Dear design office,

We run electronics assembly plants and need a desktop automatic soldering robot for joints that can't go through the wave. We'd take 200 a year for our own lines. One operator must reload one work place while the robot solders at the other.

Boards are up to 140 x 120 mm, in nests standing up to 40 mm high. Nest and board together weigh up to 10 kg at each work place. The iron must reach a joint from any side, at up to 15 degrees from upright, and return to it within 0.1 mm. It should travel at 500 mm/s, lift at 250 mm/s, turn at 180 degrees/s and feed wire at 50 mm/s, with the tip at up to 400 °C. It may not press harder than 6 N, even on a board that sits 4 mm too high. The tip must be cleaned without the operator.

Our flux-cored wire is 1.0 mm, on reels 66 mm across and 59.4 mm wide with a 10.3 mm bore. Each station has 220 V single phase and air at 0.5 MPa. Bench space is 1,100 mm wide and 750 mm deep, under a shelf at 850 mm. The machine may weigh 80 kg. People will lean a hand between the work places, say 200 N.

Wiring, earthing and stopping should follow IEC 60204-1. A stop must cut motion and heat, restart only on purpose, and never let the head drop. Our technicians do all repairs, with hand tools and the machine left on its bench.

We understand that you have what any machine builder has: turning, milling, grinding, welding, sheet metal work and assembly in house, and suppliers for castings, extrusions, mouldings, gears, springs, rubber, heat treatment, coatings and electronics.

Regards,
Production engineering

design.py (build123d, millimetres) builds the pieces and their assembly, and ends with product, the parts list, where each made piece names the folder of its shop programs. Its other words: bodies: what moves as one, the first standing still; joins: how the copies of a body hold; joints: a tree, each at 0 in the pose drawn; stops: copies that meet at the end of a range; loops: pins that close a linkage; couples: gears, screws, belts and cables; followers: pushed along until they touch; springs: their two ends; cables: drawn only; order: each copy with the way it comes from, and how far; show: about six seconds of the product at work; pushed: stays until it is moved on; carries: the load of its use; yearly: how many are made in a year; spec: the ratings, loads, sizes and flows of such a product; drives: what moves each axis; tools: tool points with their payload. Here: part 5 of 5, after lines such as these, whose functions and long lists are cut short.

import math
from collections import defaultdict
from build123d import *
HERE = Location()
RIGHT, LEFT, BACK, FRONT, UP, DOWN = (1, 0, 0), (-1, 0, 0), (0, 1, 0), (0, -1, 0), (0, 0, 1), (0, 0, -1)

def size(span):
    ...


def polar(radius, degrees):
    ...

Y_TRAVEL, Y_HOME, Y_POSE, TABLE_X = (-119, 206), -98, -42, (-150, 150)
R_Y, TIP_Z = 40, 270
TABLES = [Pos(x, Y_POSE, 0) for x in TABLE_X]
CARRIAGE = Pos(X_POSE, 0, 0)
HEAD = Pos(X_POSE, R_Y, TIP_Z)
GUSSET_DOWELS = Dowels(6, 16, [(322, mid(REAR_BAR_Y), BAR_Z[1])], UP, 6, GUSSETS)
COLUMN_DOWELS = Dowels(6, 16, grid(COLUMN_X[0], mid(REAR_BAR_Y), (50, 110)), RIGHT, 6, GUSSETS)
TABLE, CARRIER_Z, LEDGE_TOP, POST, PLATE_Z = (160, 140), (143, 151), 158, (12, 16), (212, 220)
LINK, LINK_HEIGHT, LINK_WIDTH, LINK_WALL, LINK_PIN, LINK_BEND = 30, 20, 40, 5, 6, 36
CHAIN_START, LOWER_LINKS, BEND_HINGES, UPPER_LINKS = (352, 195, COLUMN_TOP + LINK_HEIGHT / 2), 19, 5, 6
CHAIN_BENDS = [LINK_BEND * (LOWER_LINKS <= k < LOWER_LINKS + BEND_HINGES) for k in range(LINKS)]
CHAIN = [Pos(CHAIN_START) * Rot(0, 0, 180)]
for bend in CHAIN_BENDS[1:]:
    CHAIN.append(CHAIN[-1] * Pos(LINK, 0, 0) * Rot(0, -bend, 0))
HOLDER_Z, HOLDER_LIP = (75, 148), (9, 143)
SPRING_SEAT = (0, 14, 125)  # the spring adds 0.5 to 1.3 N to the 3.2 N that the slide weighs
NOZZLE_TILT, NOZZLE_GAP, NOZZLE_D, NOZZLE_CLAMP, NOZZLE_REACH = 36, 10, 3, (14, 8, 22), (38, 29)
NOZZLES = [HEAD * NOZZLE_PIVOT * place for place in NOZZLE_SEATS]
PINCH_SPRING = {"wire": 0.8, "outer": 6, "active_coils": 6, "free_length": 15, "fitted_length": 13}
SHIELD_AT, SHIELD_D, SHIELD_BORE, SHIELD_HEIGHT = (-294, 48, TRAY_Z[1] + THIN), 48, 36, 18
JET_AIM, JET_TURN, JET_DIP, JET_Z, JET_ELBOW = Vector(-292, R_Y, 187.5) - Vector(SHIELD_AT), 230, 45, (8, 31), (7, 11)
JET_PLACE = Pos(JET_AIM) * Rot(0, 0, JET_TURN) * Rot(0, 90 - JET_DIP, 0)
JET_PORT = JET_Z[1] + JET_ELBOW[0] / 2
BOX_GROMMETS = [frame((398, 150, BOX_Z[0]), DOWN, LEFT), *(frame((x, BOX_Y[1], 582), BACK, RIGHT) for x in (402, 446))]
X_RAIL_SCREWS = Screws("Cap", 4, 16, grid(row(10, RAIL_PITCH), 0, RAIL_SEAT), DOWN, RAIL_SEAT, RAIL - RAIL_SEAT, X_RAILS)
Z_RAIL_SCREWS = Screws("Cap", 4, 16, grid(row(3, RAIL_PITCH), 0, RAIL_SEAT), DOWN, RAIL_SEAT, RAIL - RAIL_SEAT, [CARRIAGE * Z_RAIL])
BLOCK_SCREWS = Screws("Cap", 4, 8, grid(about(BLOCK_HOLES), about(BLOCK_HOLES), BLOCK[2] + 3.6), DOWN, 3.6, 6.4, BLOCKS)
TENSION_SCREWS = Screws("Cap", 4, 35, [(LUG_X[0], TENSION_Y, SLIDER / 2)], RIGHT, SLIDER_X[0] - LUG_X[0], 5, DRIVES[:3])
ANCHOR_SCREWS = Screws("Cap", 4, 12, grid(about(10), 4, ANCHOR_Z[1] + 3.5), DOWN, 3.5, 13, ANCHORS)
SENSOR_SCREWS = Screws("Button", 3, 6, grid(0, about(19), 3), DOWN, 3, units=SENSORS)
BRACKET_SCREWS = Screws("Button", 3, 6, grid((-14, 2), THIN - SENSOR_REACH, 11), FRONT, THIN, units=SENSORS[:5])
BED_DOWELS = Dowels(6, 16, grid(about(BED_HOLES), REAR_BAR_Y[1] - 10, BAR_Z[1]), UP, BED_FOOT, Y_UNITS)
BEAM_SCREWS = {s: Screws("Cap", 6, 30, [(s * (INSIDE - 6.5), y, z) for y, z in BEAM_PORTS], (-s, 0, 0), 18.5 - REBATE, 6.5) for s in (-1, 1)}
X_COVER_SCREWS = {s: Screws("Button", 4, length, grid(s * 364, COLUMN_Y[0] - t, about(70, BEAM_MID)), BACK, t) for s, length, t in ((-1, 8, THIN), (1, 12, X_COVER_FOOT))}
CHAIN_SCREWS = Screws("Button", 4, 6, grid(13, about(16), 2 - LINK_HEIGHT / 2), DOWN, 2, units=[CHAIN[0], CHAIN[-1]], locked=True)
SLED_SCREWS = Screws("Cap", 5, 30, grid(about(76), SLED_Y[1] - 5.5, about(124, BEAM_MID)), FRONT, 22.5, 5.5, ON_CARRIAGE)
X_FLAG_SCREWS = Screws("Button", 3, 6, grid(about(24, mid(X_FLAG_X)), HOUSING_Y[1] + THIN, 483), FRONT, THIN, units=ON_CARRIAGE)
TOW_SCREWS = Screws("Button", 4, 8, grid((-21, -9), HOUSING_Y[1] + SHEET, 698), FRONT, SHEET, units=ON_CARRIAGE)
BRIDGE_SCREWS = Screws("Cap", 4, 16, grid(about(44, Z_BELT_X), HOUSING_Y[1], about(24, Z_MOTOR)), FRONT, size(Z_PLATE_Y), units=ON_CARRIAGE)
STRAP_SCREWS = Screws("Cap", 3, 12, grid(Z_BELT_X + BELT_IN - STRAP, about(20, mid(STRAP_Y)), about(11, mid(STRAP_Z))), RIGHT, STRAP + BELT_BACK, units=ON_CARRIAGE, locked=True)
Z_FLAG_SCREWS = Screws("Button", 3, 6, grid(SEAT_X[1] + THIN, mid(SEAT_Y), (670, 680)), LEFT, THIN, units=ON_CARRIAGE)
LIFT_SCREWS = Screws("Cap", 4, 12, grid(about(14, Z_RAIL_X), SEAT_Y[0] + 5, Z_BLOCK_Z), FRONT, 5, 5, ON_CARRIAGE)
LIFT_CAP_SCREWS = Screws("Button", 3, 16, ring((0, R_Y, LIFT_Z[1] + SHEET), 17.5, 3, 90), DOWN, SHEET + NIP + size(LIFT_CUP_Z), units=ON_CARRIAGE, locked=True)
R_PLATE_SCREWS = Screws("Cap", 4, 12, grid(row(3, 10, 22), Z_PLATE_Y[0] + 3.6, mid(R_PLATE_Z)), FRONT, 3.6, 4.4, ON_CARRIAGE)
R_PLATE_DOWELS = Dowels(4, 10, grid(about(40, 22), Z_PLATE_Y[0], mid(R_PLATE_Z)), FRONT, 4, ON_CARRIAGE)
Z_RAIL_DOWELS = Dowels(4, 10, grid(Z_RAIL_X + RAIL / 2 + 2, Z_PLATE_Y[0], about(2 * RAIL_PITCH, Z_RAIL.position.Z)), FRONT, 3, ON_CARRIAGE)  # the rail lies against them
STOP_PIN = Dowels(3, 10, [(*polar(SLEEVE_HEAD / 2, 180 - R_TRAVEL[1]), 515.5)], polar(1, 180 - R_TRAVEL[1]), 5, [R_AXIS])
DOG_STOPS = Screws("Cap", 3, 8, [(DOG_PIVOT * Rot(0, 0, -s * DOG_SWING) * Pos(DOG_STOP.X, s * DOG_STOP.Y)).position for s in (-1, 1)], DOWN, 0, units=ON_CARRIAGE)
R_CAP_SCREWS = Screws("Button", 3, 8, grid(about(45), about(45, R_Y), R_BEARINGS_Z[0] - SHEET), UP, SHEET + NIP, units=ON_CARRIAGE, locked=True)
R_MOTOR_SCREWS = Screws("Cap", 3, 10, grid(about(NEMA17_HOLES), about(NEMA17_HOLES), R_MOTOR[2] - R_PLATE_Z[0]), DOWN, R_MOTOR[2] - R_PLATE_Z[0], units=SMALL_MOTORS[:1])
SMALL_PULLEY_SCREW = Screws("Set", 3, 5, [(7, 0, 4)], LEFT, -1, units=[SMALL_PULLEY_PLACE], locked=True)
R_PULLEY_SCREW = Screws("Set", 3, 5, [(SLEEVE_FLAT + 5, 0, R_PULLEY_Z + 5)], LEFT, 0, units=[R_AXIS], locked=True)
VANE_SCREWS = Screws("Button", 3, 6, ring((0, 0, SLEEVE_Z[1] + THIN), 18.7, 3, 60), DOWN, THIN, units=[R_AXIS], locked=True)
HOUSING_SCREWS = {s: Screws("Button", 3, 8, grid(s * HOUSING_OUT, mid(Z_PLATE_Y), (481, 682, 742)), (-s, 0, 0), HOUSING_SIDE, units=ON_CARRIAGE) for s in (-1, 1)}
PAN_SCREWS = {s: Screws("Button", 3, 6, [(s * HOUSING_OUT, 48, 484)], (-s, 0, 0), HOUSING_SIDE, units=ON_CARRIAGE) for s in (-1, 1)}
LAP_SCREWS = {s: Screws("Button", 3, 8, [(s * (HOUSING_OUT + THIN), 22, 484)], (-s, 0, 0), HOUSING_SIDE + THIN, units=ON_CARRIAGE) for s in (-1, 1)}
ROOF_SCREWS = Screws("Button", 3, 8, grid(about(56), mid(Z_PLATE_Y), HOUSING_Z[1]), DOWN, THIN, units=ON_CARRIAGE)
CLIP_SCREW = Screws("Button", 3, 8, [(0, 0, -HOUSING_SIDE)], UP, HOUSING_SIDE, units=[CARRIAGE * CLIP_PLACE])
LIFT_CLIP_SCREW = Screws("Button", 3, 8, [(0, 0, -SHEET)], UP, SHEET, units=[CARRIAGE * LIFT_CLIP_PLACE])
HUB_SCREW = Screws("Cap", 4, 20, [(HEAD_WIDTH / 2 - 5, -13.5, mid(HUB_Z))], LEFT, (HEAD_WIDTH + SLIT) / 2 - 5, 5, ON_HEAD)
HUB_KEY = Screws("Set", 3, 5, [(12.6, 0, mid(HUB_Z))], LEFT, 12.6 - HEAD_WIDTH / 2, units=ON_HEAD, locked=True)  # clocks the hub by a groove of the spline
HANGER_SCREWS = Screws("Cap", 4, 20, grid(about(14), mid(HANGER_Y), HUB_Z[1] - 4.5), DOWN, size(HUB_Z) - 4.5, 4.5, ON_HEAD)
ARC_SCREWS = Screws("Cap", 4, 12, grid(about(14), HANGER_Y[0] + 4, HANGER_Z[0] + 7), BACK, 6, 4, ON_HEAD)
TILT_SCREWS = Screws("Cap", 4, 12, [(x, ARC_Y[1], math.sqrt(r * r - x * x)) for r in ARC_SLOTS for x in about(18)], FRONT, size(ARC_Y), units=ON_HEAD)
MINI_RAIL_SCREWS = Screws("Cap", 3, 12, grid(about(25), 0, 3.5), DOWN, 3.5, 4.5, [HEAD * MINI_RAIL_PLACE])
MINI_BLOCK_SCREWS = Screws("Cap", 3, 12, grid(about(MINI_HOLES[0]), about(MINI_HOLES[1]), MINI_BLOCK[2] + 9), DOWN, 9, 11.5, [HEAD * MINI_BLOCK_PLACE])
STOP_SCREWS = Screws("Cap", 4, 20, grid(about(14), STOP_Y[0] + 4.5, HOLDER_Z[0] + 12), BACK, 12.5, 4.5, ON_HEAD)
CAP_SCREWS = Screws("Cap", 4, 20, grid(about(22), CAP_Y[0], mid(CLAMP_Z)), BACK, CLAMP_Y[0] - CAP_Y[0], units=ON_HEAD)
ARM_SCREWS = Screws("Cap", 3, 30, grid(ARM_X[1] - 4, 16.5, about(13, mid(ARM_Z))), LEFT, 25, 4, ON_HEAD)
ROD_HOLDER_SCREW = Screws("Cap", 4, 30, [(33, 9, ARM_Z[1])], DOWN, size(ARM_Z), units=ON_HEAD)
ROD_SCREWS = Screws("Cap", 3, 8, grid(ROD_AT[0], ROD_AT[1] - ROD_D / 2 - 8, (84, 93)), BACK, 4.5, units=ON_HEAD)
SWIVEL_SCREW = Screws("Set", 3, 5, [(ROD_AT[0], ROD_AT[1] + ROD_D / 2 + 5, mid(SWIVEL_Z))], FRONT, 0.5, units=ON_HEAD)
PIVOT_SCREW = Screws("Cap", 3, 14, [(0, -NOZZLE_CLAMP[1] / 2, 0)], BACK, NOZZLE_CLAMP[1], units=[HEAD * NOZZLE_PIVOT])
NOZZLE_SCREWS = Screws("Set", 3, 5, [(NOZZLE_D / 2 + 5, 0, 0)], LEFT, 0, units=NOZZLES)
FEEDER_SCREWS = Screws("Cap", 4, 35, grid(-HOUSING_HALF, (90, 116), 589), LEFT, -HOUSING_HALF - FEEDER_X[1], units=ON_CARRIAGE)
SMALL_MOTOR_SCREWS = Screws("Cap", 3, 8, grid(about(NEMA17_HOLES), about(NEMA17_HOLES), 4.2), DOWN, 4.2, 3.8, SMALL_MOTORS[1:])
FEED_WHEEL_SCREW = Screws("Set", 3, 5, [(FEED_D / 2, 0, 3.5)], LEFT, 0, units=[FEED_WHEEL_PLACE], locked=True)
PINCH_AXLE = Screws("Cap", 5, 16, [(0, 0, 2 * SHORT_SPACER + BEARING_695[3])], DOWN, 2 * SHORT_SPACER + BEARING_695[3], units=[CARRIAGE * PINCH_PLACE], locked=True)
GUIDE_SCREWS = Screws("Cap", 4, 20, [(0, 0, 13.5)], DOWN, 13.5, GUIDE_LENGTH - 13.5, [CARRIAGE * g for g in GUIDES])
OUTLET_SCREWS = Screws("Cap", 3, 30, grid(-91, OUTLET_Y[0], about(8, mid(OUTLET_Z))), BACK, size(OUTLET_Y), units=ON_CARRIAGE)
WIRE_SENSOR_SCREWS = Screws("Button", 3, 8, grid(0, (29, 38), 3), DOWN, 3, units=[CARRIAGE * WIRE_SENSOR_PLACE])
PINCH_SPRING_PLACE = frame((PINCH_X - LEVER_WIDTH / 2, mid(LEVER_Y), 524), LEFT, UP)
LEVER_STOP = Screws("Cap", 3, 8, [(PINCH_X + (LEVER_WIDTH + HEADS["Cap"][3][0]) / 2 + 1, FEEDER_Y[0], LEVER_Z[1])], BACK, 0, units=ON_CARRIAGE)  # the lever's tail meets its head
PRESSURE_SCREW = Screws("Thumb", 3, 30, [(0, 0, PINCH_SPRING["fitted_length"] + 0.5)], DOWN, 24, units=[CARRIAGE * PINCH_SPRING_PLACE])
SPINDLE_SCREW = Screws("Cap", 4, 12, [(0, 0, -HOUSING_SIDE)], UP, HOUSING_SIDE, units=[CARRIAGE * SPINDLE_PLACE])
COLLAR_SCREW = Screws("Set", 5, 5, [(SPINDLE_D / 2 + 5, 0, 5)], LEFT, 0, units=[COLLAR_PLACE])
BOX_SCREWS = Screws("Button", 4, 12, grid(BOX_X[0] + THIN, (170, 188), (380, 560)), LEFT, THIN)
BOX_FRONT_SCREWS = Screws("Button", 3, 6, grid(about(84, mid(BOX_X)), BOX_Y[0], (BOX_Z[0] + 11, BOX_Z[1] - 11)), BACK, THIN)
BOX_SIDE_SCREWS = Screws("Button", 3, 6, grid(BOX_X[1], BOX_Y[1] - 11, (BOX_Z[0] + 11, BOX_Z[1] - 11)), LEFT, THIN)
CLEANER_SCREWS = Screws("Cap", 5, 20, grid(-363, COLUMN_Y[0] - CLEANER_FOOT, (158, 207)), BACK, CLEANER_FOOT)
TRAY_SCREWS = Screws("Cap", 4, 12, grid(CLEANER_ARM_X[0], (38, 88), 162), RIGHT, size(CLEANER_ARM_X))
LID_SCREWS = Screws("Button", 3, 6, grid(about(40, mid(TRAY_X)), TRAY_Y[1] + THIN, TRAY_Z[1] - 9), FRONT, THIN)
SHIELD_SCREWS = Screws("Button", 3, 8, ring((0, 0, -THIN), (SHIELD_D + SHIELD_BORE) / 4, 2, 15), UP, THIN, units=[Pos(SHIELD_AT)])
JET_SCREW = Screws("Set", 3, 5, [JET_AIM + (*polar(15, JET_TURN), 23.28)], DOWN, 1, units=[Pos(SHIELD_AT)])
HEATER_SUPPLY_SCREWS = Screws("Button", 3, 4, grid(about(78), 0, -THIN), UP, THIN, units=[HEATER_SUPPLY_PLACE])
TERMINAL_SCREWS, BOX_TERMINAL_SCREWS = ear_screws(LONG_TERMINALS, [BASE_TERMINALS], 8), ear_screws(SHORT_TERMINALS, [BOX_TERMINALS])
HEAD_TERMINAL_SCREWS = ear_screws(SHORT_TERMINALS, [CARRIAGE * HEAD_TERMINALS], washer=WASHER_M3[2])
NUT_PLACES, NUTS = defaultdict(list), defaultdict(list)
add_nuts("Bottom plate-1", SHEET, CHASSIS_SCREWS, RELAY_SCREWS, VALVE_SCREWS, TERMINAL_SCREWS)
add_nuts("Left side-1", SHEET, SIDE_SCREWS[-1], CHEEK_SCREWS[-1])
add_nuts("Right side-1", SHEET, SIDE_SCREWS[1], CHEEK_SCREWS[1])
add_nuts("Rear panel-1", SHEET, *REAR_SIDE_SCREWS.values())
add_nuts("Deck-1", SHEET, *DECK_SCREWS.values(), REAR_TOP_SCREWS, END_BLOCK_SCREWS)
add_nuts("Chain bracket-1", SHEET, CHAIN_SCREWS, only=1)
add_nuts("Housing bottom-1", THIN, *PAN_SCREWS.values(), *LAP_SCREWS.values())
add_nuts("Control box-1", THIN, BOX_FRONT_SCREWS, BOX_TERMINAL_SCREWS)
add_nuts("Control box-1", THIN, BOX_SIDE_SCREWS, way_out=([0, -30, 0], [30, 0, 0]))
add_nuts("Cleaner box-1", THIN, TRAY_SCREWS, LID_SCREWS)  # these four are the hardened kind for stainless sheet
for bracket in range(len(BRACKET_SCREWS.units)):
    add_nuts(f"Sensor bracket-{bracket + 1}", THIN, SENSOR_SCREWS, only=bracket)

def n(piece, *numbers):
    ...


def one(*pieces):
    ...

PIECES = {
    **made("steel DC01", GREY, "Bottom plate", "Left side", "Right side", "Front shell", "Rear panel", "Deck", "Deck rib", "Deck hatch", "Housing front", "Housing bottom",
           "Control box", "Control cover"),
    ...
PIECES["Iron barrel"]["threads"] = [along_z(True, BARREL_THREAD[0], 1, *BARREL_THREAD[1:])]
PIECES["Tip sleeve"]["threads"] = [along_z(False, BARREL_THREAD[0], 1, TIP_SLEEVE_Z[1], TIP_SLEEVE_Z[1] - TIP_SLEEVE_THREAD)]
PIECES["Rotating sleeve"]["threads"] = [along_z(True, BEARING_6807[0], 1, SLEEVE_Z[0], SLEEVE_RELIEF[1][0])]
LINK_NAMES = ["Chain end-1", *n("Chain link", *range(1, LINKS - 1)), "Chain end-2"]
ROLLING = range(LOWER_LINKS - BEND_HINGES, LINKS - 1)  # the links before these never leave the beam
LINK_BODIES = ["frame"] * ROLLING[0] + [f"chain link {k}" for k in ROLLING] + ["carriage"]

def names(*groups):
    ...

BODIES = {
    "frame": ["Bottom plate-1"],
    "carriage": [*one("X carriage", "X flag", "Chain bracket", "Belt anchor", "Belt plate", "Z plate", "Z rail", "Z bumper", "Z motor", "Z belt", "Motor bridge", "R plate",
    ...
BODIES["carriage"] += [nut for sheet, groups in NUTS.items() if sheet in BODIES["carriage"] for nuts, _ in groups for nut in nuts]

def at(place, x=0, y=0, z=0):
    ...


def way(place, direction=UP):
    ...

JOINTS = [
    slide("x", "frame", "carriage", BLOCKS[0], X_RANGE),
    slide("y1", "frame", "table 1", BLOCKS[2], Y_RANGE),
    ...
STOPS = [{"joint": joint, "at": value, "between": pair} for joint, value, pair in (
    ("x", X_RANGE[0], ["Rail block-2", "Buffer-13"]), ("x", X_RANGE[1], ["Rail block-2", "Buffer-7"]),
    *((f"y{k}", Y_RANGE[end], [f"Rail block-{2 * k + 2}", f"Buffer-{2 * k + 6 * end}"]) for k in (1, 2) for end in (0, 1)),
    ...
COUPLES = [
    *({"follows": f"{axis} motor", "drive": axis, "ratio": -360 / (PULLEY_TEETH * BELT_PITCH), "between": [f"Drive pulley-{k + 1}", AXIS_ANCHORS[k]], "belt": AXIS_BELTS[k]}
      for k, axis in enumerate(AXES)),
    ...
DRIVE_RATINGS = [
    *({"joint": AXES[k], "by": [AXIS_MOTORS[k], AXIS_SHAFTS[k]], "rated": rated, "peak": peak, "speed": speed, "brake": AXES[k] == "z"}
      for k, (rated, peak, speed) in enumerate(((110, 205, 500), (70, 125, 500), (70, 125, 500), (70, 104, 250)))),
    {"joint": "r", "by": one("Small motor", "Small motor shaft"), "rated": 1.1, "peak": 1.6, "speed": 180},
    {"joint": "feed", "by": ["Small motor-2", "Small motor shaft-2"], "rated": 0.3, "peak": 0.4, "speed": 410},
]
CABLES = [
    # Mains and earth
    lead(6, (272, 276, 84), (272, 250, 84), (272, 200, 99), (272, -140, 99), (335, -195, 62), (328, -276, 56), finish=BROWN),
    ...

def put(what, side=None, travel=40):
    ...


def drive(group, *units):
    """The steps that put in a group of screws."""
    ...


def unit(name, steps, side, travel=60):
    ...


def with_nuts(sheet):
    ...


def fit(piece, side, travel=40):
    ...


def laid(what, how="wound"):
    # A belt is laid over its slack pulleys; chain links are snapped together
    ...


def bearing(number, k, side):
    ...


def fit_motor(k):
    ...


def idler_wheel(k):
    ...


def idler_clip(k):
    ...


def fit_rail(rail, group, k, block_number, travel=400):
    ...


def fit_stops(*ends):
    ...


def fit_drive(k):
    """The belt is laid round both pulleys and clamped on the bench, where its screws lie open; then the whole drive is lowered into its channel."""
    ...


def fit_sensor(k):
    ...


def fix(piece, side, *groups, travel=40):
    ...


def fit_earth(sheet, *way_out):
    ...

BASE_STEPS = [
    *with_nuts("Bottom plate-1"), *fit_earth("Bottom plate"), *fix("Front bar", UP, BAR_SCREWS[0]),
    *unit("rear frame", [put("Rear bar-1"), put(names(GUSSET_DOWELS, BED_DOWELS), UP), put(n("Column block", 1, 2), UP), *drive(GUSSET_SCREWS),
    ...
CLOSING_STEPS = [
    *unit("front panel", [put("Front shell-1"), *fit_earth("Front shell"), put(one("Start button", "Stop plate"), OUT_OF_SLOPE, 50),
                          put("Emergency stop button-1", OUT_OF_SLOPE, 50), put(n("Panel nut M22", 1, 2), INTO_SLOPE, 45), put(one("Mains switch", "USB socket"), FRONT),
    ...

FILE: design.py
BRIDGE_STEPS = [
    *unit("x unit", [put("Beam-1"), *fit_rail("X rail-1", X_RAIL_SCREWS, 0, 1), *fit_rail("X rail-2", X_RAIL_SCREWS, 1, 2), *fit_drive(0),
                     *fit_sensor(0), *fit_sensor(1), put("X carriage-1", FRONT), *drive(BLOCK_SCREWS, 0, 1), *drive(ANCHOR_SCREWS, 0)], UP, 160),
    *drive(BEAM_SCREWS[-1]), *drive(BEAM_SCREWS[1]), {"put": n("Buffer", 12, 13), "path": [[8, 0, 0], [0, -40, 0]]}, *drive(TENSION_SCREWS, 0),
    *fix("X cover end", FRONT, X_COVER_SCREWS[1]),
]
R_STEPS = [
    put("R plate-1"), bearing(6807, 2, DOWN), put("Bearing shim-1", DOWN), bearing(6807, 1, DOWN), *fix("R cap", DOWN, R_CAP_SCREWS), put("Z bumper-1", UP),
    *unit("sleeve with pin", [put("Rotating sleeve-1"), put(STOP_PIN.all, way(HERE, tuple(STOP_PIN.way)))], UP), put("R pulley-1", DOWN), *fix("Ring nut", DOWN, R_PULLEY_SCREW),
    put("Stop dog-1", UP), put("Shoulder screw-2", UP), *drive(DOG_STOPS),
    *unit("r drive", [put(one("Small motor", "Small motor shaft")), *fix("R motor pulley", DOWN, SMALL_PULLEY_SCREW)], UP),
    *drive(R_MOTOR_SCREWS), laid("R belt-1"), put(one("Spline nut", "Spline shaft"), UP, 80), put("Key screw-1", FRONT, 12), *fix("Home vane", UP, VANE_SCREWS, travel=140),
    *fit("Sensor bracket-5", RIGHT), *drive(BRACKET_SCREWS, 4), put("Home sensor-5", BACK, 20), *drive(SENSOR_SCREWS, 4), put("Abutment ring-1", UP),
    *unit("lift", [put("Lift arm-1"), put("Lift cup-1", UP), bearing(6902, 1, UP), *fix("Lift cap", UP, LIFT_CAP_SCREWS), put("Cable clip-2", LEFT), *drive(LIFT_CLIP_SCREW),
                   *fix("Z seat", BACK, LIFT_SCREWS), *fix("Z flag", RIGHT, Z_FLAG_SCREWS)], UP),
    put("Shaft nut-1", UP),
]
FEEDER_STEPS = [
    put("Feeder body-1"), *unit("feed drive", [put(["Small motor-2", "Small motor shaft-2"]), *fix("Feed wheel", FRONT, FEED_WHEEL_SCREW)], BACK, 80),
    *drive(SMALL_MOTOR_SCREWS), *drive(LEVER_STOP), put(n("Wire guide", 1, 2), FRONT), *drive(GUIDE_SCREWS), *fix("Wire outlet", FRONT, OUTLET_SCREWS), put("Tube socket-1", DOWN),
    *unit("lever", [put("Pinch lever-1"), put("Short spacer-1", FRONT), *unit("pinch roller", [put("Pinch wheel-1"), bearing(695, 9, FRONT)], FRONT),
                    put("Short spacer-2", FRONT), *drive(PINCH_AXLE)], FRONT),
    put("Shoulder screw-1", FRONT), put("Pinch spring-1", LEFT), *fix("Washer M3", LEFT, PRESSURE_SCREW), *fix("Wire sensor", UP, WIRE_SENSOR_SCREWS),
]
Z_STEPS = [
    put("Z plate-1"), put(["Idler stud-4", *names(Z_RAIL_DOWELS, R_PLATE_DOWELS)], FRONT), put("Loom grommet-1", BACK), *fit_stops(4),
    *fit_rail("Z rail-1", Z_RAIL_SCREWS, 0, 7, 170), *fit_sensor(5),
    *unit("z motor", [put("Motor bridge-1"), *fit_motor(3), *idler_wheel(3), laid("Z belt-1")], FRONT), idler_clip(3), *drive(BRIDGE_SCREWS),
    *unit("r unit", R_STEPS, FRONT, 130), *drive(R_PLATE_SCREWS), *drive(BLOCK_SCREWS, 6),
    {"put": ["Belt strap-1"], "path": [[-2, 0, 0], [0, -30, 0], [-50, 0, 0]]}, *drive(STRAP_SCREWS), *fix("X flag", BACK, X_FLAG_SCREWS), *fix("Chain bracket", BACK, TOW_SCREWS),
    *unit("feeder side", [put("Housing left-1"), put("Membrane grommet-1", LEFT), *fix("Cable clip", RIGHT, CLIP_SCREW), put(n("Feeder spacer", 1, 2), LEFT),
                          put("Feeder plate-1", LEFT), *unit("feeder", FEEDER_STEPS, LEFT), *drive(FEEDER_SCREWS), *fix("Spool spindle", LEFT, SPINDLE_SCREW)], LEFT),
    *drive(HOUSING_SCREWS[-1]),
    *unit("terminal side", [put("Housing right-1"), put("Short terminal strip-1", LEFT), put(n("Washer M3", 2, 3), LEFT), *drive(HEAD_TERMINAL_SCREWS)], RIGHT), *drive(HOUSING_SCREWS[1]),
    *fix("Housing bottom", DOWN, *PAN_SCREWS.values()), *fix("Housing front", FRONT, *LAP_SCREWS.values(), ROOF_SCREWS, travel=130),
]
IRON_STEPS = [
    put("Iron holder-1"), *fix("Iron rail", FRONT, MINI_RAIL_SCREWS),
    *unit("iron slide", [put("Iron rail block-1"), *fix("Iron clamp", FRONT, MINI_BLOCK_SCREWS), put("Cushion spring-1", UP)], DOWN, 80),
    *fix("Iron stop", DOWN, STOP_SCREWS), *fix("Arc plate", BACK, TILT_SCREWS), *fix("Hanger", UP, ARC_SCREWS), *fix("Shaft hub", UP, HANGER_SCREWS),
    *unit("iron", [put("Iron barrel-1"), put("Iron socket-1", UP), put("Iron plug-1", UP), put(one("Tip", "Heater"), DOWN, 120), put("Tip sleeve-1", DOWN, 60)], FRONT),
    *fix("Iron cap", FRONT, CAP_SCREWS),
    *unit("nozzle arm", [put("Nozzle arm-1"), *fix("Rod holder", DOWN, ROD_HOLDER_SCREW), *fix("Nozzle rod", DOWN, ROD_SCREWS), *fix("Swivel", DOWN, SWIVEL_SCREW),
                         *unit("nozzles", [put("Nozzle clamp-1"), put("Wire nozzle-1", way(NOZZLES[0]), 45), put("Air nozzle-1", way(NOZZLES[1])), *drive(NOZZLE_SCREWS)], FRONT),
                         *drive(PIVOT_SCREW)], RIGHT), *drive(ARM_SCREWS),
]
BOX_GROMMET_NAMES = one("Box grommet", "X lead grommet", "Head lead grommet")
ORDER = [
    *BASE_STEPS, *BRIDGE_STEPS, *unit("z unit", Z_STEPS, FRONT, 120), *drive(SLED_SCREWS), *unit("head", IRON_STEPS, DOWN, 30), *drive(HUB_KEY), *drive(HUB_SCREW),
    put(one("Spool", "Solder coil"), LEFT, 80), *fix("Spool collar", LEFT, COLLAR_SCREW),
    put("Chain end-2", DOWN), *drive(CHAIN_SCREWS, 1), put("Chain end-1", UP), *drive(CHAIN_SCREWS, 0), *(laid(link, "opened") for link in LINK_NAMES[1:-1]),
    *fix("Control box", RIGHT, BOX_SCREWS), *fit_earth("Control box", [70, 0, 0]), *(put(name, way(place), 20) for name, place in zip(BOX_GROMMET_NAMES, BOX_GROMMETS)),
    put("Short terminal strip-2", FRONT, 160), *drive(BOX_TERMINAL_SCREWS), *fix("Heater supply", FRONT, HEATER_SUPPLY_SCREWS, travel=160),
    *unit("control front", [put("Control cover-1"), *fit_earth("Control cover"), put(["Temperature controller-1", *n("Push button", 1, 2, 3, 4)], FRONT, 70),
                            put(n("Panel nut M12", 1, 2, 3, 4), BACK)], FRONT, 160),
    *drive(BOX_FRONT_SCREWS), *drive(BOX_SIDE_SCREWS), *fix("Cleaner bracket", FRONT, CLEANER_SCREWS),
    *unit("cleaner", [*with_nuts("Cleaner box-1"), put("Steel wool-1", UP, 50),
                      *unit("cleaner top", [put("Cleaner lid-1"), *fix("Cleaner shield", UP, SHIELD_SCREWS), *fix("Air jet", way(JET_PLACE), JET_SCREW)], UP), *drive(LID_SCREWS)], UP, 90),
    *drive(TRAY_SCREWS), *CLOSING_STEPS,
]


def chain_pose(x):
    """The angles at which the chain's bend has rolled along by half of x, and the place of the carriage that goes with them."""
    start = LOWER_LINKS - x / (2 * LINK)
    shares = [min(1, max(0, k + 1 - start)) - min(1, max(0, k + 1 - start - BEND_HINGES)) for k in ROLLING]

    def bends(tight):
        return [LINK_BEND + tight if s == 1 else LINK_BEND * s - 2 * tight * (s > 0) for s in shares]

    def shift(angles):
        back, up, _ = sum((Vector(polar(LINK, sum(angles[:k + 1]))) for k in range(len(angles))), Vector())
        return CHAIN[ROLLING[0]].position + (-back, 0, up) - CHAIN[-1].position

    best = min((bends(k / 100) for k in range(200)), key=lambda angles: abs(shift(angles).Z))
    return {"x": round(shift(best).X, 3), **{LINK_BODIES[k]: round(angle - CHAIN_BENDS[k], 3) for k, angle in zip(ROLLING, best)}}


def traverse(**moves):
    """A move of X with the other axes named, each (from, to), in steps that roll the chain."""
    count = round(size(moves["x"]) / (LINK / 4))
    poses = [{joint: a + (b - a) * k / count for joint, (a, b) in moves.items()} for k in range(1, count + 1)]
    return [{"move": {**pose, **chain_pose(pose["x"])}, "seconds": 0.04, "steady": True} for pose in poses]


WORK, LOAD = PLATE_Z[1] + 3 - TIP_Z, Y_HOME - Y_POSE
SHOW = [
    *traverse(x=(0, -120), y1=(0, 45), y2=(0, LOAD), r=(0, -90)), {"move": {"z": WORK}, "seconds": 0.5},
    {"move": {"y1": 120, "feed": 200, "spool": -100}, "seconds": 1}, {"move": {"z": 0, "feed": 180}, "seconds": 0.4},
    *traverse(x=(-120, 180), y1=(120, LOAD), y2=(LOAD, 120), r=(-90, -180)), {"move": {"z": WORK}, "seconds": 0.5},
    {"move": {"y2": 60, "feed": 380, "spool": -200}, "seconds": 0.9}, {"move": {"z": 0, "feed": 360}, "seconds": 0.4},
    *traverse(x=(180, 0), y1=(LOAD, 0), y2=(60, 0), r=(-180, 0)),
]

product = {
    "name": "Desktop soldering robot with two tables",
    "yearly": 200,
    "pieces": PIECES,
    "bodies": BODIES,
    "joins": [
        ["Deck mat-1", "Deck-1", "glue"], ["Z bumper-1", "R plate-1", "glue"], ["Steel wool-1", "Cleaner box-1", "rests"],
        *([rib, "Deck-1", "weld"] for rib in n("Deck rib", 1, 2, 3, 4)),
        *(["Deck hatch-1", rib, "rests"] for rib in n("Deck rib", 1, 2)),
        *([pin, "Rear bar-1", "press"] for pin in names(GUSSET_DOWELS, BED_DOWELS)), *([pin, "Z plate-1", "press"] for pin in names(Z_RAIL_DOWELS, R_PLATE_DOWELS)),
        *([pin, f"Column block-{k // 2 + 1}", "press"] for k, pin in enumerate(COLUMN_DOWELS.all)),
        ["Shaft hub-1", "Spline shaft-1", "clamp"], ["Iron barrel-1", "Iron cap-1", "clamp"],
        *([standoff, "Chassis plate-1", "press"] for standoff in n("Standoff", 1, 2, 3, 4)),
        *([nut, sheet, "press"] for sheet, groups in NUTS.items() for nuts, _ in groups for nut in nuts),
        *([f"Idler stud-{k + 1}", base, "press"] for k, base in enumerate([*n("Idler slider", 1, 2, 3), "Z plate-1"])),
        *([f"E-clip-{k}", f"Idler stud-{k}", "snap"] for k in (1, 2, 3, 4)), [*STOP_PIN.all, "Rotating sleeve-1", "press"],
        *([f"Bearing 695 outer-{k + 1}", f"Idler pulley-{k // 2 + 1}", "press"] for k in range(8)), ["Bearing 695 outer-9", "Pinch wheel-1", "press"],
        *([*one(piece, wall), "snap"] for piece, wall in (("Mains switch", "Front shell"), ("USB socket", "Front shell"), ("Mains inlet", "Rear panel"),
          ("Temperature controller", "Control cover"), ("Trunk grommet", "Right side"), ("Membrane grommet", "Housing left"),
          ("Hose grommet", "Deck"), ("Loom grommet", "Z plate"))),
        *([grommet, "Control box-1", "snap"] for grommet in BOX_GROMMET_NAMES),
        *([LINK_NAMES[k], LINK_NAMES[k - 1], "linked"] for k in range(1, ROLLING[0])),  # snapped pin hinges like the rest
    ],
    "joints": JOINTS,
    "stops": STOPS,
    "loops": [{"between": LINK_BODIES[-2:], "at": at(CHAIN[-1]), "axis": list(BACK)}],
    "couples": COUPLES,
    "followers": [{"joint": "stop dog", "between": ["Stop dog-1", *STOP_PIN.all], "pushed": True}],
    "springs": [{"copy": "Cushion spring-1", "from": ["iron", at(HEAD, *SPRING_SEAT)], "to": ["holder", at(HEAD, *SPRING_SEAT[:2], HOLDER_LIP[1])]},
                {"copy": "Pinch spring-1", "from": ["pinch lever", at(CARRIAGE * PINCH_SPRING_PLACE)],
                 "to": ["carriage", at(CARRIAGE * PINCH_SPRING_PLACE, z=PINCH_SPRING["fitted_length"])]}],
    "drives": DRIVE_RATINGS,
    # The head has no rated load; its payload is an allowance for a heavier iron
    "tools": [{"on": "Tip-1", "at": at(HEAD), "payload_kg": 0.5},
              *({"on": f"Fixture plate-{k + 1}", "at": at(table, z=PLATE_Z[1]), "payload_kg": 10} for k, table in enumerate(TABLES))],
    "carries": [{"on": [plate], "newtons": 100} for plate in n("Fixture plate", 1, 2)],
    "cables": CABLES,
    "order": ORDER,
    "show": SHOW,
    # Air runs from the filter through a valve and a hose to each jet; the flows name only the jets' own bores
    "spec": {"grams": 65000, "volts": 220, "watts": 350, "hot": {"Heater-1": 450, "Tip-1": 400},
             "flows": [{"of": "air", "bar": 5, "in": at(place, *inlet), "out": at(place, z=mouth + 1), "bore": 1}
                       for place, inlet, mouth in ((NOZZLES[1], (0, 0, 15), -NOZZLE_REACH[1]), (Pos(SHIELD_AT) * JET_PLACE, (0, 1 - JET_ELBOW[1], JET_PORT), JET_Z[0]))]},
}
